**Background**
Families with small homes want a foosball table for children of about six to ten, but few have room for a second games table. We want a children's foosball table that also gives a small game of pool on the same floor space. Two children play foosball from the long sides. It is used indoors, in dry rooms.

**Goals**
- Foosball field at least 500 x 300 mm; pool field at least 550 x 260 mm.
- Bought balls: 28 mm for foosball, 25 mm for pool.
- The figures on each rod cover the field's width, so that a ball can be struck squarely wherever it lies.
- A free rod slides with 5 N or less.
- A child can take out a scored ball and keep score up to ten.
- One adult changes games without tools, lifting at most 50 N at a time. Whatever comes off has at most 2 mm of side play when in place.

**Constraints**
- 20,000 tables a year; works cost at most 32 euros.
- Floor space 820 x 420 mm, not counting rods. Rim 600 to 800 mm above the floor.
- Mass at most 11 kg, without loose games.
- The rim bears a child leaning with 200 N anywhere.
- A hand resting on a handle with 65 N must not tip the table or any part of it.
- The table stays upright on a 10 degree slope.
- The legs come off with hand tools for packing.
- Toy safety to EN 71-1.

We are a games and small-furniture maker with panel saws, CNC routers, drilling jigs, presses, a spray shop and assembly benches. Our regular suppliers do plastic and rubber moulding, extrusion, die casting, sheet metal, tube and turned parts, plating, wood turning, textiles, foam, print, fasteners and cartons.

The designer's answer:

**What the loads come to**

1. **Three cases size the table.** I estimate 9.6 kg for the table (94 N) and 4.4 kg for the foosball part (43 N).
   - Leaning: 200 N over one leg, plus a quarter of the weight, puts 223 N on one foot.
   - Hand on a drawn-out handle: 65 N at the grip's middle, 146.5 mm outside the bush, bends the rod with 9.5 Nm.
   - Slope: even if all the mass sat at the rim, it would move 710 x tan 10° = 125 mm sideways. The feet reach 209 mm from the centre line.

**Two games on one footprint**

2. **The foosball box lifts off a pool base.** A pool board laid over the rods loses: the grips still stand about 100 mm outside the wall when pushed in, where pool players stand. A box that flips over needs pivots and locks, and puts the rods at the players' thighs. Lifting the box off takes the rods away with it.

3. **Four tongues seat the box and two straps hold it.** Tongues on its corner blocks reach 20 mm down inside the aprons with 0.7 mm of play a side. Their tapered tips find the seat. Weight alone would let the box tilt under a hand on a drawn grip, so a hook-and-loop strap at each end ties it to the apron. Straps cost less than metal latches and peel open quickly. A relief 370 mm long and 20 mm high in each side wall leaves a 22 mm gap for whole fingers; 9 mm would take fingertips only, and the box could slip.

4. **The body is 690 x 370 mm.** That leaves a foosball field of 584 x 346 mm and a pool field of 620 x 300 mm. The rim is at 710 mm.

**Rods, reach and stops**

5. **Six rods at 95 mm pitch.** A boot swings on a radius of about 43.6 mm, so two facing boots need about 87 mm. Eight rods in the same field would stand 73 mm apart and clash. The toe clears the field by about 3 mm. The pitch must still come down to about 90 mm, as the check below shows.

6. **Chromed steel tube, 8 x 1.5 mm, 585 mm long.** The hand load gives about 275 MPa at the drilled hole of the outer figure, against a yield of 355 MPa for S355. The hole's edge sees over twice that mean stress, so fatigue under repeated loads is still to be worked out. A solid 6 mm rod would see 9,500 / 21.2 = 448 MPa and bend. A solid 8 mm rod weighs 231 g against 141 g.

7. **Three figures a rod at 101 mm pitch, with 88 mm of stroke.** A soft TPE bumper, backed by the outer figure, meets the wall's collar before the grip reaches the wall. That leaves 15 mm for fingers, and 12 mm with the bumper squeezed by about 3 mm. A rod 19 mm shorter would leave 5.5 mm, where a child's finger can be crushed. The 15 mm boots sweep 103 mm of each 101 mm, so they cover every lane. A 105 mm pitch with 80 mm of stroke would leave two 10 mm lanes open.

8. **One ABS moulding serves all 18 figures.** Two-shell figures would double the mouldings. This one slides onto the tube, and a screw through its back bites into one tube wall. One tool makes four colours, which serves the cost.

9. **Acetal bushes, pressed in and latched by a collar.** A rod running in bare board would wear it. The bore is 8.3 mm at the outer end and opens to 8.6 mm inside with its draft.

10. **TPU grips, tapped onto a knurled end.** Six inner ribs narrow from 8.3 to 7.3 mm across and grip the 7.8 mm knurl, without screw or glue. The other end gets a TPU cap, so no bare tube end faces a child.

**Getting the balls back**

11. **A hooded cup behind each goal.** The mouth is 90 mm wide and 45 mm high above the field. The hood turns a shot down into the cup. A V-shaped floor brings the ball to the middle, where its upper half shows above a 14 mm lip. From sill to hood is √(22² + 21²) = 30.4 mm, only 2.4 mm more than the ball.

12. **Six sloping troughs under the pool bed.** Each holds four balls and is open to a finger from below.

**Boards and legs**

13. **MDF for every board.** Plywood is stronger, but the cost limit decides. MDF takes clean routed grooves, which hold the 5 mm field and pool bed without frames. Side walls and aprons are 12 mm, most other boards 9 mm. The side wall spans 604 mm between its corner seats. With 200 N at mid-span, 25.5 Nm act at the nearest bush hole. Over the finger relief, the section there sees 25,500 x 40 / 253,000 = 4 MPa, about a fifth of what MDF bears.

14. **L-section legs, splayed 9.5° lengthwise only.** Their heads stay clear of the corner troughs, while their feet stand outside the body. Feet splayed sideways past the grips would trip the players. Flat pads on the moulded feet reach 36 mm past the legs, almost to the floor limit, against tipping. Two M6 bolts clamp each leg, so it cannot pivot and still comes off. A brace ties each end pair.

**Making, at 20,000 tables a year**

- CNC router: walls, aprons, field, bed, leg boards and corner blocks. This asks for stock thicknesses and round inside corners.
- Sawn strip, drilled in jigs where needed: decks, shoulders, braces, cushion rails and their rubber noses. One section along the length.
- Felt: stamped for the bed, stretched over rail and nose for the cushions.
- Varnish on the cabinet boards, paint on legs, braces and field. A 1 mm ABS band covers the side walls' top and ends.
- Moulded: figures, grips, caps, bushes, collars, bumpers, thrust rings, cups, rims, troughs, feet and scorer. This asks for draft, even walls and no trapped undercuts.
- Tube: sawn, ends turned and knurled, cross-drilled, chromed.
- Extruded in ABS and cut to length: side sills and end wedges of the field.
- Bought: M6 bolts and nuts, 6 x 35 connector screws, washers, tapping screws, nylon hook-and-loop tape and balls.

**Assembly**

1. Glue cloth and troughs to the bed. Close the four aprons round it, with glue in their grooves and eight screws.
2. Fit cushions and pocket rims, and glue the straps' patches to the end aprons.
3. Glue up the legs, glue on their feet, bolt them on, then add the braces.
4. Press the bushes into the side walls and snap on the collars.
5. Glue up the end boxes with cup, oval rim, strap and scorer.
6. Thread figures, thrust rings and bumpers onto the rods; screw the figures fast.
7. Glue the sills to the field, then the wedges between them, glue the field into one side wall's groove, add end boxes and rods, slide on the other wall with glue in its groove, and drive eight corner screws.
8. Tap on each grip against the rod's bare far end, then fit the cap.
9. Set the box on the base and close the straps.

**Check against the brief**

- Fields: met, 584 x 346 and 620 x 300 mm for 500 x 300 and 550 x 260. Between its sills and wedges the foosball field is flat for 523 x 321 mm.
- Square strike wherever the ball lies: met across the width, but not yet midway between two rods. The boots leave no lane between them, as 88 + 15 = 103 mm. A ball against a bare side wall would have its centre 6.5 mm beyond the last boot. Sills 12 mm wide and 4 mm high keep balls off the side walls, with their centres at 173 - 12 - √(14² - 10²) = 151 mm, inside the last boot's edge at 152.5. On a flat field, a ball in a corner or on the end wall beside a goal would lie dead, as a boot only comes down on its top. Wedges 30 mm wide and 6 mm high fill the end walls from the sills to the goals. A ball at the wall stands 3.7 mm up their 10° slope and rolls back towards the keeper's rod, 40 mm away. Midway between two rods the strike is missed: the ball is √(47.5² + 33²) - 14 = 43.8 mm from either axis, and the boots reach 43.6. The pitch must come down; at 90 mm the ball is 41.8 mm away and the boots still pass.
- Rod force: met by estimate. Even a sixth of the box's weight, 7 N, at friction 0.3 gives 2 N of the 5 N allowed. Bushes squeezed or out of line would add to it, so measure the first box.
- Scored ball and score: met by size, as the opening is 60 x 33 mm for a 28 mm ball and the scorer runs to ten. Whether hard shots bounce out is to be tested.
- Change of game: met at 43 N of 50 N and without tools, on the estimated mass. The adult peels two straps open and lifts the box with whole fingers in the 22 mm gaps. Try it with adults.
- Side play: met as drawn, 1.4 mm in all. The jigs must hold blocks and aprons within the 0.6 mm left to the 2 mm limit.
- Floor space: met, 802 x 418 mm over the feet for 820 x 420. Rim: met, 710 mm, and 615 mm for pool, within 600 to 800.
- Mass: met by estimate, 9.6 kg; weigh the first table.
- 200 N on the rim: it does not tip the table, as the rim lies at least 24 mm inside the feet's edge, and the side wall holds. The end shelves over the goal mouths are to be tested, and so is the leg joint: 223 N acting at the middle of the foot's pad, 129 mm from the bolts, makes a couple of about 900 N on bolts 32 mm apart, and up to 1,200 N at the pad's outer edge, 172 mm from them, less what friction and the head's seat under the bed take.
- 65 N on a handle: met for the whole table, which tips at 94 x 209 / 125 = 157 N. Met for the box with its straps closed. Its weight alone would let it tilt at 43 x 185 / 149 = 53 N on a fully drawn grip, so the straps must add 65 x 149 - 43 x 185 = 1,730 Nmm. Even if the nearer strap, 90 mm from the tilting edge, held that alone, it would carry 19 N on 16 cm² of tape. That is 1.2 N/cm², and such tape holds several times as much in shear. With the straps left open the box can still tilt, so the manual tells the adult to close both before play.
- 10° slope: met, 125 mm against 209.
- Legs off with hand tools: met, with a 4 mm hex key and a 10 mm spanner.
- EN 71-1: to be tested.
- Cost: not costed, so the 32 euros aren't shown. Parts and assembly time must be priced before release. MDF, one figure tool and tapped-on grips serve it.

Other weak spots:
- A steady sideways push of 94 x 209 / 698 = 28 N on a rod at its stop starts to tip the table. Playing children can push that hard. Feet without their pads would give way at 94 x 175 / 698 = 24 N. Ballast up to 11 kg (108 N) and a rim at 600 mm can bring that to 108 x 209 / 588 = 38 N at most; push tests must show how much of it is needed, and whether the feet's glue holds. If it falls short, the feet need more floor than the brief gives, which the buyer would have to grant. A 600 mm rim also puts the pool rim at 505 mm; ask the buyer whether pool may go below 600.
- Leaning on a rod at mid-span yields it at about 120 N. It needs a wider tube or a stronger steel, unless the buyer rules that load out.
- At the loose end of tolerance I estimate that a grip holds only about 100 N; pull-test first samples.
- Fast pool shots may rebound from the apron behind a pocket. Try it; if they do, the apron needs a soft lining there.

The model below still has the 95 mm pitch, and neither the ballast nor the lower rim yet. I won't release it until the pitch is changed and the push tests have settled the other two.

design.py (build123d, millimetres) builds the pieces and their assembly, and ends with product, the parts list, where each made piece names the folder of its shop programs. Its other words: bodies: what moves as one, the first standing still; joins: how the copies of a body hold; joints: a tree, each at 0 in the pose drawn; stops: copies that meet at the end of a range; order: each copy with the way it comes from, and how far; show: about six seconds of the product at work; carries: the load of its use; yearly: how many are made in a year; spec: the ratings, loads, sizes and flows of such a product. Part 1 of 2:

FILE: design.py
"""Children's foosball table: a six-rod soccer box that lifts off a pool base on four legs."""
from math import cos, hypot, radians, sin, tan

from build123d import *


# Cabinet; heights are from the floor
LENGTH, WIDTH = 690, 370
BOARD, PANEL, SHEET, BAND = 12, 9, 5, 1  # walls and aprons, thin panels, playfields, edge band
BASE_Z, APRON_TOP, TOP_Z, RIM_Z = 532, 615, 617, 710
INNER_X, INNER_Y = LENGTH / 2 - BOARD, WIDTH / 2 - BOARD
GROOVE, GROOVE_PLAY = 5, 0.3  # depth, and play across and behind the sheet
PLAY = 0.4  # where a moulding meets a board

# Soccer box
FIELD_Z, CORNER_R = 651, 10
RELIEF_LENGTH, RELIEF_HEIGHT, RELIEF_R = 370, 20, 6.5  # whole fingers fit under the wall
SILL, WEDGE = (12, 4), (30, 6, 0.5)  # they keep balls off the walls: width, height, and the wedge's toe
GOAL_X, DECK_X, END_X, SHOULDER_Z = 292, 324, 344, 677
GOAL_WIDTH, GOAL_TOP, GOAL_R, SILL_R = 90, 696, 12, 5
SILL_Z, END_GROOVE = FIELD_Z - SHEET, 4  # the field's end lies on the sill and in a groove beside it
OVAL_Z, OVAL_HOLE, OVAL_FLANGE = 653.5, (64, 37, 15), (76, 45, 19)  # wide, high, radius
CORNER_SCREW_X, CORNER_SCREW_Z = 316, (633, 686)
BLOCK = 25  # thickness of the corner blocks
CUP_SCREW_Y = 59
CUP_WIDTH, CUP_FLOOR, CUP_FRONT, CUP_TOP, CUP_BOSS = 98, 621, 640, 698, (6.5, 10)
CUP_VEE = 5  # the floor falls so much to the middle, and brings the ball to the oval
HOOD_X, HOOD_Z = 323, 667  # lower edge of the hood that turns a shot down into the cup
GOAL_ROOM = END_X - GOAL_X - 2 * PANEL
CUP_DEPTH = GOAL_ROOM - PLAY
SLOPE = (END_X - DECK_X) / (RIM_Z - SHOULDER_Z)
SHOULDER = 6  # its thickness
HEEL_X = END_X - SHOULDER * hypot(1, SLOPE)  # the shoulder's inner face, at its foot and under the deck
KNEE_X = HEEL_X - SLOPE * (RIM_Z - PANEL - SHOULDER_Z)
WALL, DRAFT = 2, 1  # of the mouldings

# Rods
ROD_D, ROD_Z, ROD_PITCH = 8, 698, 95
ROD_WALL = 1.5
ROD_X = [(i - 2.5) * ROD_PITCH for i in range(6)]
CAP_END, GRIP_END, GRIP_FACE = 256.5, 328.5, 246.5  # from the middle figure: the tube's ends, the grip's flange
KNURL_D, GRIP_KNURL, CAP_KNURL, ROD_CHAMFER = 7.8, 20, 8, 0.5  # knurled lands, turned down so that they pass the bushes
FIGURE_PITCH, HUB_D, HUB_LENGTH = 101, 14, 21
BUSH_D, BUSH_BORE, BUSH_FLANGE = 12, 8.3, (18.5, 2.5)
NOSE_D, BARB, LEDGE, SLIT_WIDTH, SLIT_FROM = 10.6, 0.45, 0.8, 1.2, 4  # the bush snaps into its collar
RING, BUMPER, CAP = (15, 4), (17, 11), (11, 12)  # diameter, length
BUSH_TIGHT, BUSH_RIB = 0.1, 0.2  # its press fit in the wall, and the height of four ribs that bite into the board
CAP_BORE = 7.4  # the cap is pushed over its knurl
BUMPER_Y = FIGURE_PITCH + HUB_LENGTH / 2 + RING[1]
THROW = INNER_Y - BUSH_FLANGE[1] - BUMPER_Y - BUMPER[1]
PUSHED = [38, 38, 38, 17, 4, 38]
LEAN = [5, 2, 5, 0, 0, 0]  # upright enough to pass over the sills at assembly
ADRIFT = {(0, -1): 30, (5, -1): 55}
HUB_BORE, SCREW_SEAT, SCREW_HOLE = 8.1, 7.5, 3  # the figure's bore at its middle; its screw's seat behind the rod's axis, and hole

# Figure: it faces +x; rows are (z, half depth, half width) and outlines (radius, z)
TORSO = [(-7.5, 6.6, 7.8), (-4, 8.3, 8.8), (2, 9, 9.3), (8, 7.8, 10), (12.5, 6.3, 9.3), (15.5, 3.6, 5)]  # the chest is a little flat, to keep its wall thin
SHORTS = [(-17, 6, 8), (-12, 6.5, 8.4), (-6, 6.3, 7.5)]
LEG = [(4.4, -36), (4.5, -33), (4.9, -28.5), (4.6, -25), (4.9, -20), (5, -15)]
HEAD = [(3.6, 14), (3.9, 16), (5.2, 18.5), (5.7, 21), (5.7, 23.5)]
HAIR, CROWN, STANCE = 6.4, 29, 2
NAPE = [(5.2, 17.5), (6.1, 20.5), (6.3, 24.5)]
SOLE_CORE, BODY_CORE, HEAD_CORE = (10, 11.5, -38), (6.2, 10.2, 12.5), (4.2, 26)  # cored from below: sizes across, and top
BOOT, BOOT_WIDTH = [(-7, -42), (13, -42), (13, -39), (4, -34), (-4.5, -34), (-7, -37)], 15

# Grip: ribbed barrels (along, radius) between a flange and a ball end
GRIP_FLANGE, GRIP_NECK, GRIP_BALL, GRIP_LENGTH = (29, 3), 18, 23.5, 87
BARRELS = [((11, 9.9), (16, 11.4), (22, 11.6)), ((22, 11.6), (29, 10.9), (37, 11.9)),
           ((37, 11.9), (45, 12.3), (53, 11.8)), ((53, 11.8), (62, 10.7), (75, 11.3))]
FLUTES, FLUTE_DEPTH, FLUTE_WIDTH = (11, 34, 58), 1.5, 1.3  # degrees above and below the middle of each side
GRIP_HOLLOW, GRIP_BORE, GRIP_RIB = (14, 12.6), (8.3, 7.3), (1.6, 2.3)  # at the mouth and the bottom: the hollow, inside its ribs, their width
GRIP_RIBS, GRIP_LEAD = 6, 2  # the ribs yield to the rod, which is tapped in

# Scorer
SCORER_X, SCORER_SPAN, SCORER_SCREW_Y, SCORES = 308, 154, 83, 10
STRIP_WIDTH, STRIP_LENGTH, STRIP_LOW, STRIP_TOP = 17.5, 175, 5.5, 8
POST_WIDTH, POST_LENGTH, POST_SIDE, POST_TOP, POST_SEAT = 22, 13, 9.5, 13.5, 10.5
SLIDER_LENGTH, SLIDER_WALL, WINDOW, SLIDER_PLAY = 17, 1.5, 9, 0.2
SLIDER_TRAVEL = SCORER_SPAN - SLIDER_LENGTH

# Pool base
APRON_SCREW_Z = (548.5, 598.5)
BED_Z, FELT, CUSHION = 584, 1, 23  # a pool field of 620 x 300
POCKET_D, POCKET_INSET, SIDE_DROP = 38, 22, 29  # the side holes end 29 from the apron, clear of a ball on the cushion
POCKET_X, POCKET_Y, SIDE_POCKET_Y = INNER_X - POCKET_INSET, INNER_Y - POCKET_INSET, INNER_Y - SIDE_DROP + POCKET_D / 2
CORNER_POCKETS = [(x, y) for y in (-POCKET_Y, POCKET_Y) for x in (-POCKET_X, POCKET_X)]
POCKET_LENGTH, POCKET_WIDTH, POCKET_DEPTH, POCKET_FALL = 108, 34, 48, 3  # inside: a sloping trough for four balls
POCKET_FLANGE, POCKET_LIP, FINGER_SLOT = 43, 17, (16, 35)
SIDE_JAW, CORNER_JAW = 20, 28  # pocket mouths of 40 for pool balls of 25
LONG_CUSHION, END_CUSHION = INNER_X - CUSHION - CORNER_JAW - SIDE_JAW, 2 * (INNER_Y - CUSHION - CORNER_JAW)
RAIL, NOSE_Z = 15, 16  # the rail's thickness; the rubber meets a ball at 0.64 of its height
RIM_ARM, RIM_LIP, SIDE_RIM = 43, 7, 36
PEG_D, PEG_HOLE, PEG_LENGTH, CORNER_PEG, SIDE_PEG = 3.9, 4, 8, 30, 10  # pegs under the pocket rims
TONGUE, TONGUE_PLAY = 22, 0.7  # the corner blocks reach down between the aprons and locate the top
TONGUE_LEAD, LEAD_ANGLE = 4, 30  # their tips are tapered

# Legs
FOOT_X, SPLAY, LEG_FOOT, LEG_WIDE = 365, 9.5, 43, 60
LEG_TOP, LEG_HEAD_X, REBATE = BED_Z, 195, 4  # the head bears under the bed
LEG_BOLT_X, LEG_BOLT_Z = (213, 245), 557.5
BRACE_Z, BRACE_HEIGHT, BRACE_BOLT_Y = 239, 40, 150
BRACE_LENGTH = 2 * (INNER_Y - PANEL) - 1
BRACE_RISE = (BRACE_Z - WALL) / cos(radians(SPLAY))
FLANGE_START, FOOT_HEIGHT = 1.6, 7
FOOT_REACH, FOOT_PAD = 36, 4  # a flat pad reaches so far past the leg, against tipping; its thickness

# Fasteners and their holes
WASHER, BOLT_HOLE = (16, 2), 6.5
CORNER_PILOT, APRON_HOLE, APRON_PILOT, SMALL_HOLE, SMALL_PILOT = 4.2, 4, 2.5, 3.2, 2.3
APRON_PILOT_DEPTH, PEG_HOLE_DEPTH = 23, PEG_LENGTH + 2
BALL_D, BALL_AT, SHOT_TO = 28, (3, -18), (-GOAL_X - PANEL, 0)

BASE = (Align.CENTER, Align.CENTER, Align.MIN)
HANG = (Align.CENTER, Align.CENTER, Align.MAX)
EDGE = (Align.CENTER, Align.MIN, Align.MIN)


def mirrored(*points):
    return [(s * p[0], *p[1:]) for s in (-1, 1) for p in points]


def leg_edge(z):
    """x of a leg's outer face at height z."""
    return FOOT_X - (z - WALL) * tan(radians(SPLAY))


def drafted(width, length, low, high, taper=DRAFT, align=Align.CENTER):
    """A hollow as a mould's steel forms it: a rectangle at z = low that tapers toward z = high."""
    with BuildPart() as hollow:
        with BuildSketch(Plane.XY.offset(low)):
            Rectangle(width, length, align=align)
        extrude(amount=high - low, taper=taper)
    return hollow.part


def strip_of(section, length):
    """A sawn strip along x."""
    with BuildPart() as strip:
        with BuildSketch(Plane.YZ):
            Polygon(*section, align=None)
        extrude(amount=length / 2, both=True)
    return strip.part


# Boards lie flat: x along, y up from the lower edge, z from the outer face to the inner.
def make_side_wall():
    with BuildPart() as wall:
        with BuildSketch() as outline:
            Rectangle(LENGTH - 2 * BAND, RIM_Z - BAND - TOP_Z, align=EDGE[:2])
            fillet(outline.vertices().group_by(Axis.Y)[-1], CORNER_R - BAND)
            RectangleRounded(RELIEF_LENGTH, 2 * RELIEF_HEIGHT, RELIEF_R, mode=Mode.SUBTRACT)
            with Locations([(x, ROD_Z - TOP_Z) for x in ROD_X]):
                Circle(BUSH_D / 2, mode=Mode.SUBTRACT)
            with Locations(mirrored(*[(CORNER_SCREW_X, z - TOP_Z) for z in CORNER_SCREW_Z])):
                Circle(BOLT_HOLE / 2, mode=Mode.SUBTRACT)
        extrude(amount=BOARD)
        with Locations((0, FIELD_Z - SHEET - TOP_Z, BOARD - GROOVE)):
            Box(LENGTH, SHEET + GROOVE_PLAY, GROOVE, align=EDGE, mode=Mode.SUBTRACT)
    return wall.part


def make_wall_band():
    with BuildPart() as band:
        with BuildSketch() as outline:
            Rectangle(LENGTH, RIM_Z - TOP_Z, align=EDGE[:2])
            fillet(outline.vertices().group_by(Axis.Y)[-1], CORNER_R)
            RectangleRounded(LENGTH - 2 * BAND, 2 * (RIM_Z - BAND - TOP_Z), CORNER_R - BAND, mode=Mode.SUBTRACT)
        extrude(amount=BOARD)
    return band.part


def make_field():
    with BuildPart() as field:
        Box(2 * (GOAL_X + END_GROOVE - GROOVE_PLAY), 2 * (INNER_Y + GROOVE - GROOVE_PLAY), SHEET, align=BASE)
    return field.part


def make_side_sill():
    with BuildPart() as sill:
        Box(2 * (GOAL_X - GROOVE_PLAY), *SILL, align=EDGE)
    return sill.part


WEDGE_LENGTH = INNER_Y - GROOVE_PLAY - SILL[0] - GOAL_WIDTH / 2  # from the goal to the sill


def make_end_wedge():
    wide, high, toe = WEDGE
    return strip_of([(0, 0), (wide, 0), (wide, toe), (0, high)], WEDGE_LENGTH)


def make_end_wall():
    with BuildPart() as wall:
        with BuildSketch():
            Rectangle(2 * INNER_Y, SHOULDER_Z - TOP_Z, align=EDGE[:2])
            with Locations((0, OVAL_Z - TOP_Z)):
                RectangleRounded(*OVAL_HOLE, mode=Mode.SUBTRACT)
            with Locations(mirrored((CUP_SCREW_Y, OVAL_Z - TOP_Z))):
                Circle(SMALL_HOLE / 2, mode=Mode.SUBTRACT)
        extrude(amount=PANEL)
    return wall.part


GOAL_WALL_SECTION = [(0, 0), (RIM_Z - PANEL - TOP_Z, 0), (RIM_Z - TOP_Z, PANEL), (0, PANEL)]


def make_goal_wall():
    with BuildPart() as wall:
        add(strip_of(GOAL_WALL_SECTION, 2 * INNER_Y))
        with BuildSketch() as mouth:
            with Locations((0, SILL_Z - TOP_Z)):
                Rectangle(GOAL_WIDTH, GOAL_TOP - SILL_Z, align=EDGE[:2])
            fillet(mouth.vertices().group_by(Axis.Y)[-1], GOAL_R)
            fillet(mouth.vertices().group_by(Axis.Y)[0], SILL_R)
        extrude(amount=PANEL, mode=Mode.SUBTRACT)
        with Locations((0, SILL_Z - TOP_Z, PANEL - END_GROOVE)):
            Box(WIDTH, SHEET + GROOVE_PLAY, END_GROOVE, align=EDGE, mode=Mode.SUBTRACT)
    return wall.part


DECK_SECTION = [(0, 0), (PANEL, -PANEL), (KNEE_X - GOAL_X, -PANEL), (DECK_X - GOAL_X, 0)]
SHOULDER_SECTION = [(x - GOAL_X, z - RIM_Z) for x, z in ((KNEE_X, RIM_Z - PANEL), (HEEL_X, SHOULDER_Z), (END_X, SHOULDER_Z), (DECK_X, RIM_Z))]


def make_shoulder():
    return strip_of(SHOULDER_SECTION, 2 * INNER_Y)


def make_deck():
    with BuildPart() as deck:
        add(strip_of(DECK_SECTION, 2 * INNER_Y))
        with Locations(mirrored((SCORER_SCREW_Y, SCORER_X - GOAL_X))):
            Hole(SMALL_PILOT / 2)
    return deck.part


BLOCK_SCREWS = [(CORNER_SCREW_X - GOAL_X - PANEL, z - TOP_Z) for z in CORNER_SCREW_Z]
TONGUE_WIDTH, TONGUE_TAPER = INNER_X - TONGUE_PLAY - GOAL_X - PANEL, TONGUE_LEAD / tan(radians(LEAD_ANGLE))


def make_corner_block(hand):
    # Fills the end box behind the side wall, which lies on its upper face, and takes the corner screws; hand is 1 or -1
    top, side = RIM_Z - PANEL - TOP_Z, SHOULDER_Z - TOP_Z + (HEEL_X - END_X + PANEL) / SLOPE
    land, face = TONGUE_TAPER - TONGUE, BLOCK - TONGUE_PLAY
    outline = [(0, -TONGUE), (TONGUE_WIDTH - TONGUE_LEAD, -TONGUE), (TONGUE_WIDTH, land), (TONGUE_WIDTH, 0), (GOAL_ROOM, PANEL),
               (GOAL_ROOM, side), (KNEE_X - GOAL_X - PANEL, top), (0, top)]
    with BuildPart() as block:
        with BuildSketch():
            Polygon(*[(hand * x, y) for x, y in outline][::hand], align=None)
            with Locations([(hand * x, y) for x, y in BLOCK_SCREWS]):
                Circle(CORNER_PILOT / 2, mode=Mode.SUBTRACT)
        extrude(amount=BLOCK)
        with BuildSketch(Plane.YZ):
            Polygon((-TONGUE, face - TONGUE_LEAD), (land, face), (0, face), (0, BLOCK), (-TONGUE, BLOCK), align=None)
        extrude(amount=GOAL_ROOM, both=True, mode=Mode.SUBTRACT)
    return block.part


# The goal cup's origin is on the end wall's inner face, at the oval's centre; y is up, and z points to the field.
HOOD_TOP, HOOD_TIP = Vector(GOAL_TOP - OVAL_Z, CUP_DEPTH), Vector(HOOD_Z - OVAL_Z, END_X - PANEL - HOOD_X)
HOOD_BACK = (HOOD_TIP - HOOD_TOP).normalized().rotate(Axis.Z, 90) * WALL
CUP_EDGE = [(CUP_FRONT - OVAL_Z + 0.2, CUP_DEPTH - WALL), (CUP_FRONT - OVAL_Z, CUP_DEPTH)]


def goal_cup_body(wall=0):
    """The cup's outside as one block; with a wall, the room in it."""
    half, low, high = CUP_WIDTH / 2 - wall, CUP_FLOOR - OVAL_Z + wall, CUP_TOP - OVAL_Z + WALL + wall
    with BuildPart() as body:
        with BuildSketch() as section:
            Polygon((-half, low + CUP_VEE), (0, low), (half, low + CUP_VEE), (half, high), (-half, high), align=None)
            fillet(section.vertices().sort_by(Axis.Y)[1:3], 6 - wall)
            fillet(section.vertices().sort_by(Axis.Y)[0], 40 - wall)
        extrude(amount=CUP_DEPTH - wall, taper=DRAFT)
    return body.part


def goal_cup_mouth():
    """The way in from the field, under the hood."""
    with BuildPart() as mouth:
        add(strip_of([HOOD_TIP, HOOD_TOP, *CUP_EDGE[::-1]], CUP_WIDTH))
        add(drafted(GOAL_WIDTH + WALL, 2 * CUP_WIDTH, CUP_DEPTH, 0), mode=Mode.INTERSECT)
    return mouth.part


def make_goal_cup():
    hood = strip_of([HOOD_TIP, HOOD_TIP + HOOD_BACK, 2 * HOOD_TOP - HOOD_TIP + HOOD_BACK, *CUP_EDGE[::-1]], CUP_WIDTH)
    low, high = SHOULDER_Z - OVAL_Z - 1, CUP_TOP - OVAL_Z
    with BuildPart() as cup:
        add(goal_cup_body())
        with BuildSketch():
            SlotCenterToCenter(2 * CUP_SCREW_Y, 14)
        extrude(amount=WALL)
        with Locations(mirrored((CUP_SCREW_Y, 0))):
            Cone(CUP_BOSS[0] / 2 + 0.2, CUP_BOSS[0] / 2, CUP_BOSS[1], align=BASE)
            Cone(SMALL_PILOT / 2, SMALL_PILOT / 2 - 0.1, CUP_BOSS[1], align=BASE, mode=Mode.SUBTRACT)
        add([goal_cup_body(WALL) - hood, goal_cup_mouth()], mode=Mode.SUBTRACT)
        split(bisect_by=Plane((0, low, 0), z_dir=(0, -CUP_DEPTH, high - low)))  # where the deck's shoulder passes
    return cup.part


def make_oval_rim():
    with BuildPart() as rim:
        with BuildSketch():
            RectangleRounded(*OVAL_FLANGE)
        extrude(amount=WALL)
        with BuildSketch():
            RectangleRounded(OVAL_HOLE[0] - PLAY, OVAL_HOLE[1] - PLAY, OVAL_HOLE[2] - PLAY / 2)
        extrude(amount=-PANEL, taper=DRAFT)
        with BuildSketch(Plane.XY.offset(WALL)):
            RectangleRounded(OVAL_HOLE[0] - 2 * WALL, OVAL_HOLE[1] - 2 * WALL, OVAL_HOLE[2] - WALL)
        extrude(amount=-PANEL - WALL, taper=-DRAFT, mode=Mode.SUBTRACT)
        fillet(rim.edges().group_by(Axis.Z)[-1], 1.2)
    return rim.part


def bush_core():
    """The bore and the slit that lets the barb spring, with their draft."""
    tip = -BOARD - BUSH_FLANGE[1]
    with BuildPart() as core:
        with Locations((0, 0, tip)):
            Cone(BUSH_BORE / 2 + 0.15, BUSH_BORE / 2, BUSH_FLANGE[1] - tip, rotation=(0, 0, 90), align=BASE)
        add(drafted(SLIT_WIDTH + 0.4, BUSH_FLANGE[0], tip, -SLIT_FROM))
    return core.part


def make_bush():
    """Pressed through the wall from outside; origin under its flange."""
    ledge, tip, shank = -BOARD - LEDGE - PLAY, -BOARD - BUSH_FLANGE[1], (BUSH_D + BUSH_TIGHT) / 2
    with BuildPart() as bush:
        with BuildSketch(Plane.XZ) as outline:
            Polygon((0, tip), (NOSE_D / 2 - 0.05, tip), (NOSE_D / 2 + BARB, ledge - 0.25), (NOSE_D / 2 + BARB, ledge), (NOSE_D / 2, ledge),
                    (NOSE_D / 2, -BOARD), (shank - 0.3, -BOARD), (shank, 1.5 - BOARD), (shank, 0), (0, 0), align=None)
            Rectangle(BUSH_FLANGE[0] / 2, BUSH_FLANGE[1], align=Align.MIN)
            fillet(outline.vertices().group_by(Axis.X)[-1].sort_by(Axis.Y)[-1], 1.5)
        revolve(axis=Axis.Z)
        with Locations([Rot(0, 0, turn) * Pos(shank - 0.5, 0) for turn in (-35, 35, 145, 215)]):
            Cone(0.4, 0.5 + BUSH_RIB, SLIT_FROM + 2, align=HANG)
        add(bush_core(), mode=Mode.SUBTRACT)
    return bush.part


def make_collar():
    with BuildPart() as collar:
        Cylinder(BUSH_FLANGE[0] / 2, BUSH_FLANGE[1], align=BASE)
        fillet(collar.edges().sort_by(Axis.Z)[-1], 1.5)
        with Locations((0, 0, BUSH_FLANGE[1])):
            CounterBoreHole(NOSE_D / 2 + 0.1, NOSE_D / 2 + BARB + 0.15, BUSH_FLANGE[1] - LEDGE)
    return collar.part


def rod_end(y, knurl, way):
    """(radius, y) from the tube's bore over its chamfer and knurled land to its full diameter."""
    land = KNURL_D / 2
    steps = ((ROD_D / 2 - ROD_WALL, 0), (land - ROD_CHAMFER, 0), (land, ROD_CHAMFER), (land, knurl), (ROD_D / 2, knurl + 1))
    return [(r, y + way * along) for r, along in steps]

def make_rod():
    """Along y from the middle figure; the grip's end is at -y. Only the wall at the figures' backs is drilled."""
    with BuildPart() as rod:
        with BuildSketch():
            Polygon(*rod_end(-GRIP_END, GRIP_KNURL, 1), *rod_end(CAP_END, CAP_KNURL, -1)[::-1], align=None)
        revolve(axis=Axis.Y)
        with Locations(Plane.YZ):
            with GridLocations(FIGURE_PITCH, 0, 3, 1):
                Cylinder(SMALL_PILOT / 2, ROD_D, align=HANG, mode=Mode.SUBTRACT)
    return rod.part


def oval(deep, wide):
    return Face(Wire(Edge.make_ellipse(deep, wide)))


def figure_core():
    """The hollow from the sole up into the head."""
    sole = BOOT[0][1]
    with BuildPart() as core:
        with BuildSketch(Plane.XY.offset(sole)):
            SlotOverall(BODY_CORE[1], BODY_CORE[0], rotation=90)
        extrude(amount=BODY_CORE[2] - sole, taper=DRAFT / 2)
        add(drafted(*SOLE_CORE[:2], sole, SOLE_CORE[2]))
        with Locations((0, 0, BODY_CORE[2])):
            Cone(HEAD_CORE[0] / 2, HEAD_CORE[0] / 2 - 0.12, HEAD_CORE[1] - BODY_CORE[2], align=BASE)
    return core.part


def figure_bore(side):
    """Half of the hub's bore, with its draft."""
    with BuildPart() as bore:
        with Locations(Rot(-90 * side, 0, 0)):
            Cone(HUB_BORE / 2, HUB_BORE / 2 + 0.3, 1.5 * HUB_LENGTH, align=BASE)
    return bore.part

def make_figure():
    """One moulding: it slides onto the rod, and a screw in the tube's wall draws its back tight."""
    with BuildPart() as figure:
        for rows in (TORSO, SHORTS):
            loft([Pos(0, 0, z) * oval(deep, wide) for z, deep, wide in rows])
        with BuildSketch(Plane.YZ):  # neck, head and hair
            with BuildLine():
                brow = HEAD[-1][1]
                Spline(*HEAD)
                Line(HEAD[-1], (HAIR, brow + 0.5))
                Spline((HAIR, brow + 0.5), (0.75 * HAIR, CROWN - 1.4), (0, CROWN), tangents=((0, 1), (-1, 0)))
                Polyline((0, CROWN), (0, HEAD[0][1]), HEAD[0])
            make_face()
        revolve(axis=Axis.Z)
        with BuildSketch(Plane.YZ):  # hair down the back of the head
            with BuildLine():
                ThreePointArc(*NAPE)
                Polyline(NAPE[-1], (0, NAPE[-1][1]), (0, NAPE[0][1]), NAPE[0])
            make_face()
        revolve(axis=Axis.Z, revolution_arc=180)
        with Locations(Pos(HEAD[3][0] - 1, 0, HEAD[3][1]) * Rot(0, 90, 0)):  # nose
            Cone(1.6, 0.6, 2.2, align=BASE)
        for y in (-STANCE, STANCE):
            with BuildSketch(Plane((0, y, 0), (0, -y, 0), (-y, 0, 0))):
                with BuildLine():
                    Spline(*LEG)
                    Polyline(LEG[-1], (0, LEG[-1][1]), (0, LEG[0][1]), LEG[0])
                make_face()
            revolve(axis=Axis((0, y, 0), (0, 0, 1)))
        add(boots())
        with BuildSketch():  # hub
            Polygon(*[(r, s * (HUB_LENGTH / 2 - 0.06 * (r - ROD_D / 2))) for r, s in ((0, -1), (HUB_D / 2, -1), (HUB_D / 2, 1), (0, 1))], align=None)
        revolve(axis=Axis.Y)
        with Locations(Plane.YZ.offset(-SCREW_SEAT)):
            Cylinder(SCREW_HOLE / 2, SCREW_SEAT, align=BASE, mode=Mode.SUBTRACT)
            Cylinder(SCREW_HOLE, WALL, align=HANG, mode=Mode.SUBTRACT)
        add([figure_bore(-1), figure_bore(1), figure_core()], mode=Mode.SUBTRACT)
    return figure.part


def boots():
    with BuildPart() as pair:
        with BuildSketch(Plane.XZ) as side:
            Polygon(*BOOT, align=None)
            fillet(side.vertices(), 1.2)
        extrude(amount=BOOT_WIDTH, both=True)
        with BuildSketch(Plane.YZ):
            with Locations((0, BOOT[0][1] + 0.1)):
                RectangleRounded(BOOT_WIDTH, BOOT_WIDTH, 1.5, align=EDGE[:2])
        extrude(amount=BOOT_WIDTH, both=True, taper=DRAFT, mode=Mode.INTERSECT)
    return pair.part


def make_ring(size=RING, bore=ROD_D + 0.3, edge=0.6):
    with BuildPart() as ring:
        Cylinder(size[0] / 2, size[1], align=BASE)
        fillet(ring.edges().filter_by(GeomType.CIRCLE), edge)
        Hole(bore / 2)
    return ring.part


def make_bumper():
    return make_ring(BUMPER, edge=2)


def make_cap():
    with BuildPart() as cap:
        Cone(CAP[0] / 2 - 0.2, CAP[0] / 2 - 0.4, CAP[1], align=BASE)
        fillet(cap.edges().sort_by(Axis.Z)[-1], 3)
        Cylinder(CAP[0] / 2, 2.5, align=BASE)
        Cylinder(CAP_BORE / 2, CAP[1] - WALL, align=BASE, mode=Mode.SUBTRACT)
    return cap.part


def fluted(r):
    """Section of the grip; its flutes open along y, the way the mould does."""
    with BuildSketch() as section:
        Circle(r)
        for angle in FLUTES:
            with Locations(mirrored((r * sin(radians(angle)), r * cos(radians(angle)) - FLUTE_DEPTH))):
                Trapezoid(FLUTE_WIDTH + 2, 4, 76, rotation=180, align=(Align.CENTER, Align.MAX), mode=Mode.SUBTRACT)
        split(bisect_by=Plane.XZ, keep=Keep.BOTTOM)
        mirror(about=Plane.XZ)
    return section.face()


def grip_core():
    """The grip's hollow, with the ribs that hold the rod and their lead-in."""
    with BuildPart() as core:
        for along in (0, 0.25, 0.5, 0.75, 1):
            hollow, bore, rib = (mouth + along * (bottom - mouth) for mouth, bottom in (GRIP_HOLLOW, GRIP_BORE, GRIP_RIB))
            with BuildSketch(Plane.XY.offset(along * (GRIP_END - GRIP_FACE))):
                Circle(hollow / 2)
                with PolarLocations(0, GRIP_RIBS):
                    Rectangle(hollow, rib, align=(Align.MIN, Align.CENTER), mode=Mode.SUBTRACT)
                Circle(bore / 2)
        loft(ruled=True)
        Cone(ROD_D / 2 + GRIP_LEAD, ROD_D / 2, 2 * GRIP_LEAD, align=BASE)
    return core.part


def make_grip():
    centre = GRIP_LENGTH - GRIP_BALL / 2 + 0.2  # leaves a small flat for the gate
    with BuildPart() as grip:
        with BuildSketch(Plane.XZ) as outline:
            Rectangle(GRIP_FLANGE[0] / 2, GRIP_FLANGE[1], align=Align.MIN)
            Rectangle(GRIP_NECK / 2, centre, align=Align.MIN)
            fillet(outline.vertices().group_by(Axis.Y)[1].sort_by(Axis.X)[0], 4)
            fillet(outline.vertices().group_by(Axis.X)[-1], 1.2)
            with Locations((0, centre)):
                Circle(GRIP_BALL / 2)
            Rectangle(GRIP_FLANGE[0], GRIP_LENGTH, align=Align.MIN, mode=Mode.INTERSECT)
        revolve(axis=Axis.Z)
        for barrel in BARRELS:
            loft([Pos(0, 0, z) * fluted(r) for z, r in barrel])
        with BuildSketch(Plane.XZ):  # cross grooves between the barrels
            with Locations([(r + 0.5, z) for (z, r), *_ in BARRELS[1:]]):
                Rectangle(1.7, 1.7, rotation=45)
        revolve(axis=Axis.Z, mode=Mode.SUBTRACT)
        add(grip_core(), mode=Mode.SUBTRACT)
    return grip.part


# Hook-and-loop straps tie the top to the base. Sections are (out from the end wall, up from the apron's top edge).
STRAP_WIDTH, STRAP_Y, TAPE = 40, 95, 1.5
PATCH_FACE = LENGTH / 2 - END_X + TAPE
PATCH_SECTION = [(PATCH_FACE - TAPE, -43), (PATCH_FACE, -43), (PATCH_FACE, -3), (PATCH_FACE - TAPE, -3)]
STRAP_SECTION = [(0, 12), (PATCH_FACE, -3), (PATCH_FACE, -53), (PATCH_FACE + TAPE, -53), (PATCH_FACE + TAPE, -3), (TAPE, 12), (TAPE, 52), (0, 52)]


def make_strap():
    return strip_of(STRAP_SECTION, STRAP_WIDTH)


def make_strap_patch():
    return strip_of(PATCH_SECTION, STRAP_WIDTH)


# The scorer's pieces stand on the deck at z = 0 and run along y.
def make_score_strip():
    with BuildPart() as strip:
        with BuildSketch(Plane.XY.offset(STRIP_LOW)):
            Rectangle(STRIP_WIDTH, STRIP_LENGTH)
        extrude(amount=STRIP_TOP - STRIP_LOW)
        with GridLocations(0, 2 * SCORER_SCREW_Y, 1, 2):
            Cone(3.2, 3.4, STRIP_LOW, align=BASE)  # feet
            Cone(SMALL_HOLE / 2 + 0.15, SMALL_HOLE / 2, STRIP_TOP, align=BASE, mode=Mode.SUBTRACT)
        with Locations((0, 0, STRIP_TOP)):
            with GridLocations(0, SLIDER_TRAVEL / SCORES, 1, SCORES + 1):
                Box(10, 1, 0.4, align=HANG, mode=Mode.SUBTRACT)
    return strip.part


def post_channel():
    return drafted(STRIP_WIDTH + 0.6, 2 * (POST_LENGTH - WALL), 0, STRIP_TOP)


def make_score_post():
    """Origin at its inner face; it reaches toward +y."""
    with BuildPart() as post:
        with BuildSketch():
            RectangleRounded(POST_WIDTH, POST_LENGTH, 1.2, align=EDGE[:2])
        extrude(amount=POST_TOP + 1, taper=DRAFT)
        with BuildSketch(Plane.XZ):
            with BuildLine():
                half = POST_WIDTH / 2 + 0.5
                ThreePointArc((-half, POST_SIDE), (0, POST_TOP), (half, POST_SIDE))
                Polyline((half, POST_SIDE), (half, -1), (-half, -1), (-half, POST_SIDE))
            make_face()
        extrude(amount=2 * POST_LENGTH, both=True, mode=Mode.INTERSECT)
        add(post_channel(), mode=Mode.SUBTRACT)
        with Locations((0, SCORER_SCREW_Y - SCORER_SPAN / 2, POST_SEAT)):
            Cone(2.9, 3, POST_TOP - POST_SEAT + 1, align=BASE, mode=Mode.SUBTRACT)
            Hole(SMALL_HOLE / 2)
    return post.part


SLIDER_INSIDE, SLIDER_LOW = STRIP_WIDTH + 2 * SLIDER_PLAY, STRIP_LOW - SLIDER_PLAY - SLIDER_WALL


def slider_channel():
    return drafted(SLIDER_INSIDE, 2 * SLIDER_LENGTH, SLIDER_LOW, STRIP_TOP)


def slider_window():
    return drafted(SLIDER_INSIDE, WINDOW, SLIDER_LOW, POST_TOP, -DRAFT)


def make_score_slider():
    with BuildPart() as slider:
        with BuildSketch(Plane.XY.offset(SLIDER_LOW)):
            RectangleRounded(SLIDER_INSIDE + 2 * SLIDER_WALL, SLIDER_LENGTH, 0.6)
        extrude(amount=STRIP_TOP + SLIDER_WALL - SLIDER_LOW, taper=DRAFT)
        add([slider_channel(), slider_window()], mode=Mode.SUBTRACT)
        with Locations(mirrored((SLIDER_INSIDE / 2, 0, SLIDER_LOW))):  # lips under the strip
            Box(2.4, WINDOW - 1, SLIDER_WALL, align=BASE)
        with Locations(mirrored((STRIP_WIDTH / 2 + 0.6, 0, STRIP_LOW - SLIDER_PLAY))):  # pips that press on its edges
            Cylinder(0.75, STRIP_TOP - STRIP_LOW, align=BASE)
    return slider.part


APRON_HEIGHT, BED_GROOVE = APRON_TOP - BASE_Z, SHEET + FELT + GROOVE_PLAY
LONG_PEGS = mirrored((SIDE_PEG, APRON_HEIGHT, BOARD / 2), (LENGTH / 2 - CORNER_PEG, APRON_HEIGHT, BOARD / 2))
END_PEGS = mirrored((WIDTH / 2 - CORNER_PEG, APRON_HEIGHT, BOARD / 2))


def apron(length, pegs):
    with BuildPart() as board:
        Box(length, APRON_HEIGHT, BOARD, align=EDGE)
        with Locations((0, BED_Z - BASE_Z, BOARD - GROOVE)):
            Box(length, BED_GROOVE, GROOVE, align=EDGE, mode=Mode.SUBTRACT)
        with Locations([Pos(p) * Rot(-90, 0, 0) for p in pegs]):
            Hole(PEG_HOLE / 2, PEG_HOLE_DEPTH)
    return board.part


def make_long_apron():
    with BuildPart() as board:
        add(apron(LENGTH - 2 * BAND, LONG_PEGS))
        with Locations(mirrored(*[(INNER_X + BOARD / 2, z - BASE_Z) for z in APRON_SCREW_Z])):
            Hole(APRON_HOLE / 2)
        with Locations(mirrored(*[(x, LEG_BOLT_Z - BASE_Z) for x in LEG_BOLT_X])):
            Hole(BOLT_HOLE / 2)
    return board.part


def make_end_apron():
    with BuildPart() as board:
        add(apron(2 * INNER_Y, END_PEGS))
        with Locations([Pos(s * INNER_Y, z - BASE_Z, BOARD / 2) * Rot(0, s * 90, 0) for s in (-1, 1) for z in APRON_SCREW_Z]):
            Hole(APRON_PILOT / 2, APRON_PILOT_DEPTH)
    return board.part


def make_apron_band():
    with BuildPart() as band:
        Box(BAND, APRON_HEIGHT, BOARD, align=EDGE)
    return band.part


BED_SIZE = (2 * (INNER_X + GROOVE - GROOVE_PLAY), 2 * (INNER_Y + GROOVE - GROOVE_PLAY))


def make_bed(thickness=SHEET):
    with BuildPart() as bed:
        with BuildSketch():
            Rectangle(*BED_SIZE)
            with Locations(CORNER_POCKETS):
                Circle(POCKET_D / 2, mode=Mode.SUBTRACT)
            with PolarLocations(SIDE_POCKET_Y + POCKET_D / 2, 2, 90):
                SlotCenterToCenter(POCKET_D, POCKET_D, mode=Mode.SUBTRACT)
        extrude(amount=thickness)
    return bed.part


def make_cloth():
    return make_bed(FELT)


# Each cushion is a rubber nose on a rail, wrapped in cloth; lengths are over the cloth
RAIL_HEIGHT = APRON_TOP - BED_Z - SHEET - 2 * FELT
NOSE_SECTION = [(RAIL, 2 * NOSE_Z - RAIL_HEIGHT), (CUSHION - FELT, NOSE_Z - 1), (CUSHION - FELT, NOSE_Z + 1), (RAIL, RAIL_HEIGHT)]


def make_rail(length):
    with BuildPart() as rail:
        Box(length - 2 * FELT, RAIL, RAIL_HEIGHT, align=EDGE)
    return rail.part


def make_cushion(length):
    return strip_of(NOSE_SECTION, length - 2 * FELT)


def cushion_pad(length, beyond=0):
    """Rail and nose as one, run on behind and below."""
    return strip_of([(-beyond, -beyond), (RAIL, -beyond), *NOSE_SECTION, (-beyond, RAIL_HEIGHT)], length - 2 * FELT)


def make_cover(length):
    with BuildPart() as cover:
        add(cushion_pad(length))
        offset(amount=FELT)
        add(cushion_pad(length, 2 * FELT), mode=Mode.SUBTRACT)
        Box(2 * length, 2 * CUSHION, 2 * RAIL_HEIGHT, align=EDGE, mode=Mode.INTERSECT)
    return cover.part


def pocket_body(wall=WALL, start=0):
    """The pocket's outside as one block, from y = start; with no wall, the room in it."""
    with BuildPart() as body:
        with Locations((0, start)):
            add(drafted(POCKET_WIDTH + 2 * wall, POCKET_LENGTH + wall - start, 0, -2 * POCKET_DEPTH, align=EDGE[:2]))
        split(bisect_by=Plane((0, POCKET_LENGTH, -POCKET_DEPTH - wall), z_dir=(0, tan(radians(POCKET_FALL)), 1)))
        fillet(body.faces().sort_by(Axis.Z)[0].edges().sort_by(SortBy.LENGTH)[-2:], 2 + wall)
    return body.part


def make_pocket():
    # Hangs under the bed and runs in from the long apron. Balls roll to its low end, where a finger through the slot lifts them out over the lip
    with BuildPart() as pocket:
        add(pocket_body())
        add(drafted(POCKET_FLANGE, POCKET_LENGTH, 0, -WALL, align=EDGE[:2]))
        add(pocket_body(0, -WALL), mode=Mode.SUBTRACT)
        with Locations((0, POCKET_LENGTH)):
            add(drafted(POCKET_WIDTH, 4 * WALL, 0, POCKET_LIP - POCKET_DEPTH), mode=Mode.SUBTRACT)
            add(drafted(FINGER_SLOT[0], 2 * FINGER_SLOT[1], 0, -POCKET_DEPTH - 2 * WALL), mode=Mode.SUBTRACT)
    return pocket.part


def peg():
    with BuildPart() as pin:
        Cone(PEG_D / 2 - 0.1, PEG_D / 2, PEG_LENGTH, align=HANG)
    return pin.part


def corner_seat():
    return drafted(RIM_ARM + 5, RIM_ARM + 5, 0, -RIM_LIP, -DRAFT, Align.MAX)


def side_seat():
    return drafted(SIDE_RIM + 10, BOARD + PLAY, 0, -RIM_LIP, -DRAFT)


def make_corner_rim():
    """Origin at the aprons' outer top corner; its arms run along -x and -y."""
    with BuildPart() as rim:
        with BuildSketch(Plane.XY.offset(-RIM_LIP)):
            with Locations((WALL, WALL)):
                RectangleRounded(RIM_ARM + WALL, RIM_ARM + WALL, 0.8, align=Align.MAX)
        extrude(amount=RIM_LIP + WALL, taper=DRAFT)
        add(corner_seat(), mode=Mode.SUBTRACT)
        with BuildSketch():
            with Locations((-BOARD, -BOARD)):
                RectangleRounded(2 * RIM_ARM, 2 * RIM_ARM, 1, align=Align.MAX)
        extrude(amount=WALL, taper=-LEAD_ANGLE, mode=Mode.SUBTRACT)
        with Locations((-CORNER_PEG, -BOARD / 2), (-BOARD / 2, -CORNER_PEG)):
            add(peg())
    return rim.part


def make_side_rim():
    """Straddles the long apron; origin at the middle of its top edge."""
    with BuildPart() as rim:
        with BuildSketch(Plane.XY.offset(-RIM_LIP)):
            RectangleRounded(SIDE_RIM, BOARD + 2 * WALL, 0.8)
        extrude(amount=RIM_LIP + WALL, taper=DRAFT)
        add(side_seat(), mode=Mode.SUBTRACT)
        with Locations(mirrored((SIDE_PEG, 0))):
            add(peg())
    return rim.part


def make_leg_panel(hand):
    """The broad half of a leg, origin at its outer toe; hand is 1 or -1. The rebate takes the flange."""
    waist = leg_edge(BASE_Z) - LEG_WIDE
    outline = [(FOOT_X, WALL), (leg_edge(LEG_TOP), LEG_TOP), (LEG_HEAD_X, LEG_TOP), (LEG_HEAD_X, BASE_Z + 8), (waist, BASE_Z), (FOOT_X - LEG_FOOT, WALL)]
    with BuildPart() as panel:
        with BuildSketch() as shape:
            Polygon(*[(hand * (x - FOOT_X), z - WALL) for x, z in outline][::hand], align=None)
            fillet(shape.vertices().group_by(Axis.Y)[1], 8)
            with Locations([(hand * (x - FOOT_X), LEG_BOLT_Z - WALL) for x in LEG_BOLT_X]):
                Circle(BOLT_HOLE / 2, mode=Mode.SUBTRACT)
        extrude(amount=PANEL)
        with Locations(Pos(0, 0, PANEL - REBATE) * Rot(0, 0, hand * SPLAY)):
            Box(2 * PANEL, 3 * LEG_TOP, REBATE, align=BASE, mode=Mode.SUBTRACT)
    return panel.part


def make_leg_flange():
    """The narrow half of a leg; its straight edge lies on the y axis."""
    top, lap = (LEG_TOP - WALL) / cos(radians(SPLAY)), PANEL - REBATE
    wide = LEG_FOOT + (LEG_WIDE - LEG_FOOT) * LEG_TOP / BASE_Z
    with BuildPart() as flange:
        with BuildSketch():
            Polygon((0, FLANGE_START), (LEG_FOOT - lap, FLANGE_START), (wide - lap, top), (0, top), align=None)
            with Locations((INNER_Y - lap - BRACE_BOLT_Y, BRACE_RISE)):
                Circle(BOLT_HOLE / 2, mode=Mode.SUBTRACT)
        extrude(amount=PANEL / 2, both=True)
    return flange.part


def make_brace():
    with BuildPart() as brace:
        Box(BRACE_LENGTH, BRACE_HEIGHT, PANEL, align=BASE)
        with Locations(mirrored((BRACE_BOLT_Y, 0))):
            Hole(BOLT_HOLE / 2)
    return brace.part


def foot_outline(grow):
    arm, wide = LEG_FOOT + 1.2 + grow, PANEL + 1.1 + grow
    return [(grow, grow), (-arm, grow), (-arm, -wide), (-wide, -wide), (-wide, -arm), (grow, -arm)]


def make_foot():
    """Origin on the floor under the leg's outer corner; its arms run along -x and -y."""
    with BuildPart() as foot:
        with BuildSketch(Plane.XY.offset(FOOT_HEIGHT)) as outline:
            Polygon(*foot_outline(WALL), align=None)
            fillet(outline.vertices(), 0.8)
        extrude(amount=-FOOT_HEIGHT, taper=DRAFT)
        with BuildSketch(Plane.XY.offset(FOOT_PAD)):
            with Locations((FOOT_REACH, FOOT_REACH)):
                RectangleRounded(FOOT_REACH + 50, FOOT_REACH + 50, 15, align=Align.MAX)
        extrude(amount=-FOOT_PAD, taper=DRAFT)
        with BuildSketch(Plane.XY.offset(FOOT_HEIGHT)):
            Polygon(*foot_outline(0.15), align=None)
        extrude(amount=WALL - FOOT_HEIGHT, taper=DRAFT, mode=Mode.SUBTRACT)
    return foot.part


# Bought parts
def make_tapping_screw(d, length):
    with BuildPart() as screw:
        Cylinder(0.95 * d, 0.83 * d, align=BASE)
        fillet(screw.edges().sort_by(Axis.Z)[-1], 0.4 * d)
        with Locations((0, 0, 0.83 * d)):
            for turn in (0, 90):
                Box(d, 0.22 * d, 0.4 * d, rotation=(0, 0, turn), align=HANG, mode=Mode.SUBTRACT)
        Cylinder(d / 2, length - 0.8 * d, align=HANG)
        with Locations((0, 0, -length)):
            Cone(0.1 * d, d / 2, 0.8 * d, align=BASE)
    return screw.part


def make_furniture_bolt(length):
    with BuildPart() as bolt:
        Cylinder(6.5, 3, align=BASE)
        fillet(bolt.edges().sort_by(Axis.Z)[-1], 1.5)
        with BuildSketch(Plane.XY.offset(3)):
            RegularPolygon(2, 6, major_radius=False)
        extrude(amount=-2.5, mode=Mode.SUBTRACT)
        Cylinder(3, length, align=HANG)
    return bolt.part


def make_washer():
    return make_ring(WASHER, 6.4, 0.3)


def make_nut():
    with BuildPart() as nut:
        with BuildSketch():
            RegularPolygon(5, 6, major_radius=False)
        extrude(amount=5.2)
        with Locations((0, 0, 5.2)):
            Cone(4.7, 4, 1.8, align=BASE)
        Hole(3)
    return nut.part


def make_ball():
    with BuildPart() as ball:
        Sphere(BALL_D / 2)
    return ball.part


# Places. The table is the same after half a turn: first come the front and the right end, then the back and the left.
def paired(*places):
    return [Rot(0, 0, turn) * place for turn in (0, 180) for place in places]


def front(z, y=-WIDTH / 2):
    return Plane((0, y, z), (-1, 0, 0), (0, 1, 0)).location


def end(x, z):
    return Plane((x, 0, z), (0, -1, 0), (-1, 0, 0)).location


def outward(x, z, y=-WIDTH / 2):
    return Pos(x, y, z) * Rot(90, 0, 0)


def corners(x, y, z):
    return [Pos(i * x, j * y, z) * Rot(0, 0, turn) for i, j, turn in ((-1, -1, 180), (1, -1, 270), (1, 1, 0), (-1, 1, 90))]

def on_rod(i, y=0, way=1):
    """On rod i, y from its middle figure, with z along the rod."""
    return RODS[i] * Pos(0, y, 0) * Rot(-90 * way, 0, 0)


def shirt(i, k):
    return {(0, 0): "Blue keeper", (5, 0): "White keeper"}.get((i, k), ("Red figure", "Yellow figure")[i % 2])


def team(name):
    return [RODS[i] * Pos(0, k * FIGURE_PITCH, 0) for i, k in SEATS if shirt(i, k) == name]


RODS = [Pos(x, 0, ROD_Z) * Rot(0, 0, 180 * i) * Pos(0, PUSHED[i], 0) * Rot(0, LEAN[i], 0) for i, x in enumerate(ROD_X)]
SEATS = [(i, k) for i in range(6) for k in (-1, 0, 1)]
OUTER = [seat for seat in SEATS if seat[1]]
SLANT = Pos(FOOT_X, 0, WALL) * Rot(0, -SPLAY, 0)  # the outer face of the right legs
SCORER = Pos(SCORER_X, 0, RIM_Z)
CORNER_SEATS = [outward(x, z) for x, z in mirrored(*[(CORNER_SCREW_X, z) for z in CORNER_SCREW_Z])]
LEG_SEATS = [outward(s * x, LEG_BOLT_Z) for s in (-1, 1) for x in LEG_BOLT_X]
BRACE_SEATS = [SLANT * Pos(0, y, BRACE_RISE) * Rot(0, 90, 0) for y in (-BRACE_BOLT_Y, BRACE_BOLT_Y)]
BOLT_SEATS = paired(*LEG_SEATS, *BRACE_SEATS)
NUT_SEATS = paired(*[seat * Pos(0, 0, -BOARD - PANEL) * Rot(180, 0, 0) for seat in LEG_SEATS],
                   *[seat * Pos(0, 0, -2 * PANEL) * Rot(180, 0, 0) for seat in BRACE_SEATS])
ON_WASHER = Pos(0, 0, WASHER[1])
CUSHION_Z = BED_Z + SHEET + FELT
LONG_RAILS = paired(*[Pos(s * (SIDE_JAW + LONG_CUSHION / 2), -INNER_Y, CUSHION_Z) for s in (-1, 1)])
END_RAILS = paired(Pos(INNER_X, 0, CUSHION_Z) * Rot(0, 0, 90))
STRAPS = paired(Pos(END_X, STRAP_Y, APRON_TOP) * Rot(0, 0, -90))

if __name__ == "__main__":
    figure, washer = make_figure(), make_washer()

    def at(piece, places):
        return [place * piece for place in places]

    assembly = Compound(children=[
        *at(make_long_apron(), paired(front(BASE_Z))),  # Long apron
        *at(make_apron_band(), paired(*[front(BASE_Z) * Pos(s * (LENGTH - BAND) / 2, 0) for s in (1, -1)])),  # Apron band
        *at(make_end_apron(), paired(end(LENGTH / 2, BASE_Z))),  # End apron

        *at(make_tapping_screw(3.5, 32), paired(*[outward(x, z) for x, z in mirrored(*[(INNER_X + BOARD / 2, z) for z in APRON_SCREW_Z])])),  # Apron screw
        Pos(0, 0, BED_Z) * make_bed(),  # Bed-1
        Pos(0, 0, BED_Z + SHEET) * make_cloth(),  # Cloth-1
        *at(make_pocket(), paired(*[Pos(x, -INNER_Y, BED_Z) for x in (-POCKET_X, 0, POCKET_X)])),  # Pocket
        *at(make_rail(LONG_CUSHION), LONG_RAILS),  # Long rail
        *at(make_cushion(LONG_CUSHION), LONG_RAILS),  # Long cushion
        *at(make_cover(LONG_CUSHION), LONG_RAILS),  # Long cover
        *at(make_rail(END_CUSHION), END_RAILS),  # End rail
        *at(make_cushion(END_CUSHION), END_RAILS),  # End cushion
        *at(make_cover(END_CUSHION), END_RAILS),  # End cover
        *at(make_corner_rim(), corners(LENGTH / 2, WIDTH / 2, APRON_TOP)),  # Corner rim
        *at(make_side_rim(), paired(Pos(0, -INNER_Y - BOARD / 2, APRON_TOP))),  # Side rim
        *at(make_leg_panel(1), paired(front(WALL, -INNER_Y) * Pos(FOOT_X, 0))),  # Left leg panel
        *at(make_leg_panel(-1), paired(front(WALL, -INNER_Y) * Pos(-FOOT_X, 0))),  # Right leg panel
        *at(make_leg_flange(), paired(*[SLANT * Plane((-PANEL / 2, -s * (INNER_Y - PANEL + REBATE), 0), (0, s, 0), (s, 0, 0)).location for s in (1, -1)])),  # Leg flange
        *at(make_foot(), corners(FOOT_X, INNER_Y, 0)),  # Foot
        *at(make_brace(), paired(SLANT * end(-PANEL, BRACE_RISE))),  # Brace
        *at(washer, BOLT_SEATS),  # Bolt washer
        *at(make_furniture_bolt(35), [seat * ON_WASHER for seat in paired(*LEG_SEATS)]),  # Leg bolt
        *at(make_furniture_bolt(30), [seat * ON_WASHER for seat in paired(*BRACE_SEATS)]),  # Brace bolt
        *at(washer, NUT_SEATS),  # Nut washer
        *at(make_nut(), [seat * ON_WASHER for seat in NUT_SEATS]),  # Nut
        *at(make_side_wall(), paired(front(TOP_Z))),  # Side wall
        *at(make_wall_band(), paired(front(TOP_Z))),  # Wall band
        *at(make_bush(), paired(*[outward(x, ROD_Z) for x in ROD_X])),  # Bush
        *at(make_collar(), paired(*[front(ROD_Z, -INNER_Y) * Pos(-x, 0) for x in ROD_X])),  # Collar
        Pos(0, 0, FIELD_Z - SHEET) * make_field(),  # Field-1
        *at(make_side_sill(), paired(Pos(0, GROOVE_PLAY - INNER_Y, FIELD_Z))),  # Side sill
        *at(make_end_wedge(), paired(*[Pos(GOAL_X - GROOVE_PLAY, s * (GOAL_WIDTH + WEDGE_LENGTH) / 2, FIELD_Z) * Rot(0, 0, 90) for s in (-1, 1)])),  # End wedge
        *at(make_end_wall(), paired(end(END_X, TOP_Z))),  # End wall
        *at(make_goal_wall(), paired(end(GOAL_X + PANEL, TOP_Z))),  # Goal wall
        *at(make_deck(), paired(Pos(GOAL_X, 0, RIM_Z) * Rot(0, 0, -90))),  # Deck
        *at(make_shoulder(), paired(Pos(GOAL_X, 0, RIM_Z) * Rot(0, 0, -90))),  # Shoulder
        *at(make_corner_block(1), paired(outward(GOAL_X + PANEL, TOP_Z, BLOCK - INNER_Y))),  # Corner block
        *at(make_corner_block(-1), paired(outward(-GOAL_X - PANEL, TOP_Z, BLOCK - INNER_Y))),  # Left corner block
        *at(washer, paired(*CORNER_SEATS)),  # Corner washer
        *at(make_furniture_bolt(35), [seat * ON_WASHER for seat in paired(*CORNER_SEATS)]),  # Corner screw
        *at(make_goal_cup(), paired(end(END_X - PANEL, OVAL_Z))),  # Goal cup
        *at(make_oval_rim(), paired(end(END_X, OVAL_Z) * Rot(0, 180, 0))),  # Oval rim
        *at(make_strap(), STRAPS),  # Strap
        *at(make_strap_patch(), STRAPS),  # Strap patch
        *at(make_tapping_screw(2.9, 16), paired(*[Pos(END_X, s * CUP_SCREW_Y, OVAL_Z) * Rot(0, 90, 0) for s in (-1, 1)])),  # Cup screw
        *at(make_score_strip(), paired(SCORER)),  # Score strip
        *at(make_score_slider(), paired(SCORER * Pos(0, -SLIDER_TRAVEL / 2))),  # Score slider
        *at(make_score_post(), paired(*[SCORER * place for place in paired(Pos(0, SCORER_SPAN / 2))])),  # Score post
        *at(make_tapping_screw(2.9, 19), paired(*[SCORER * Pos(0, s * SCORER_SCREW_Y, POST_SEAT) for s in (1, -1)])),  # Scorer screw
        *at(make_rod(), RODS),  # Rod
        *at(figure, team("Red figure")),  # Red figure
        *at(figure, team("Yellow figure")),  # Yellow figure
        *at(figure, team("Blue keeper")),  # Blue keeper
        *at(figure, team("White keeper")),  # White keeper
        *at(make_tapping_screw(2.9, 9.5), [RODS[i] * Pos(-SCREW_SEAT, k * FIGURE_PITCH) * Rot(0, -90, 0) for i, k in SEATS]),  # Figure screw
        *at(make_ring(), [on_rod(i, k * (BUMPER_Y - RING[1]), k) for i, k in OUTER]),  # Thrust ring
        *at(make_bumper(), [on_rod(i, k * (BUMPER_Y + ADRIFT.get((i, k), 0)), k) for i, k in OUTER]),  # Bumper
        *at(make_grip(), [on_rod(i, -GRIP_FACE, -1) * Rot(0, 0, 90) for i in range(6)]),  # Grip
        *at(make_cap(), [on_rod(i, CAP_END + WALL - CAP[1]) for i in range(6)]),  # Rod cap
        Pos(*BALL_AT, FIELD_Z + BALL_D / 2) * make_ball(),  # Ball-1
    ])


def run(piece, first, count):
    return [f"{piece}-{n}" for n in range(first, first + count)]


def player(i, k):
    return f"{shirt(i, k)}-{[seat for seat in SEATS if shirt(*seat) == shirt(i, k)].index((i, k)) + 1}"


def outer(piece, i, k):
    return f"{piece}-{OUTER.index((i, k)) + 1}"


def collar(i, side):
    """The collar of rod i on the front (side -1) or back (1) wall."""
    return f"Collar-{i + 1 if side < 0 else 12 - i}"


def made(folder, material, finish, **more):
    return {"folder": folder, "material": material, "finish": finish, **more}


def put(copies, way=None, travel=40):
    return {"put": [copies] if isinstance(copies, str) else copies, **({"from": list(way), "travel": travel} if way else {})}


def group(name, *steps):
    return {"group": name, "steps": list(steps)}


UP, DOWN = (0, 0, 1), (0, 0, -1)
SIDES = ((1, 1), (2, -1))  # copy number, and its sign: the front or right end, then the back or left
LEGS = [("Left leg panel-1", 4, 1), ("Right leg panel-1", 1, 2), ("Left leg panel-2", 2, 3), ("Right leg panel-2", 3, 4)]  # panel, flange, foot
CUSHIONS = [("Long", n) for n in (1, 2, 3, 4)] + [("End", n) for n in (1, 2)]
WOOD = "mahogany"
BLACK, GREEN = "#202124 plastic", "#1f6b45 felt"
SHOT = Vector(*SHOT_TO) - Vector(*BALL_AT)
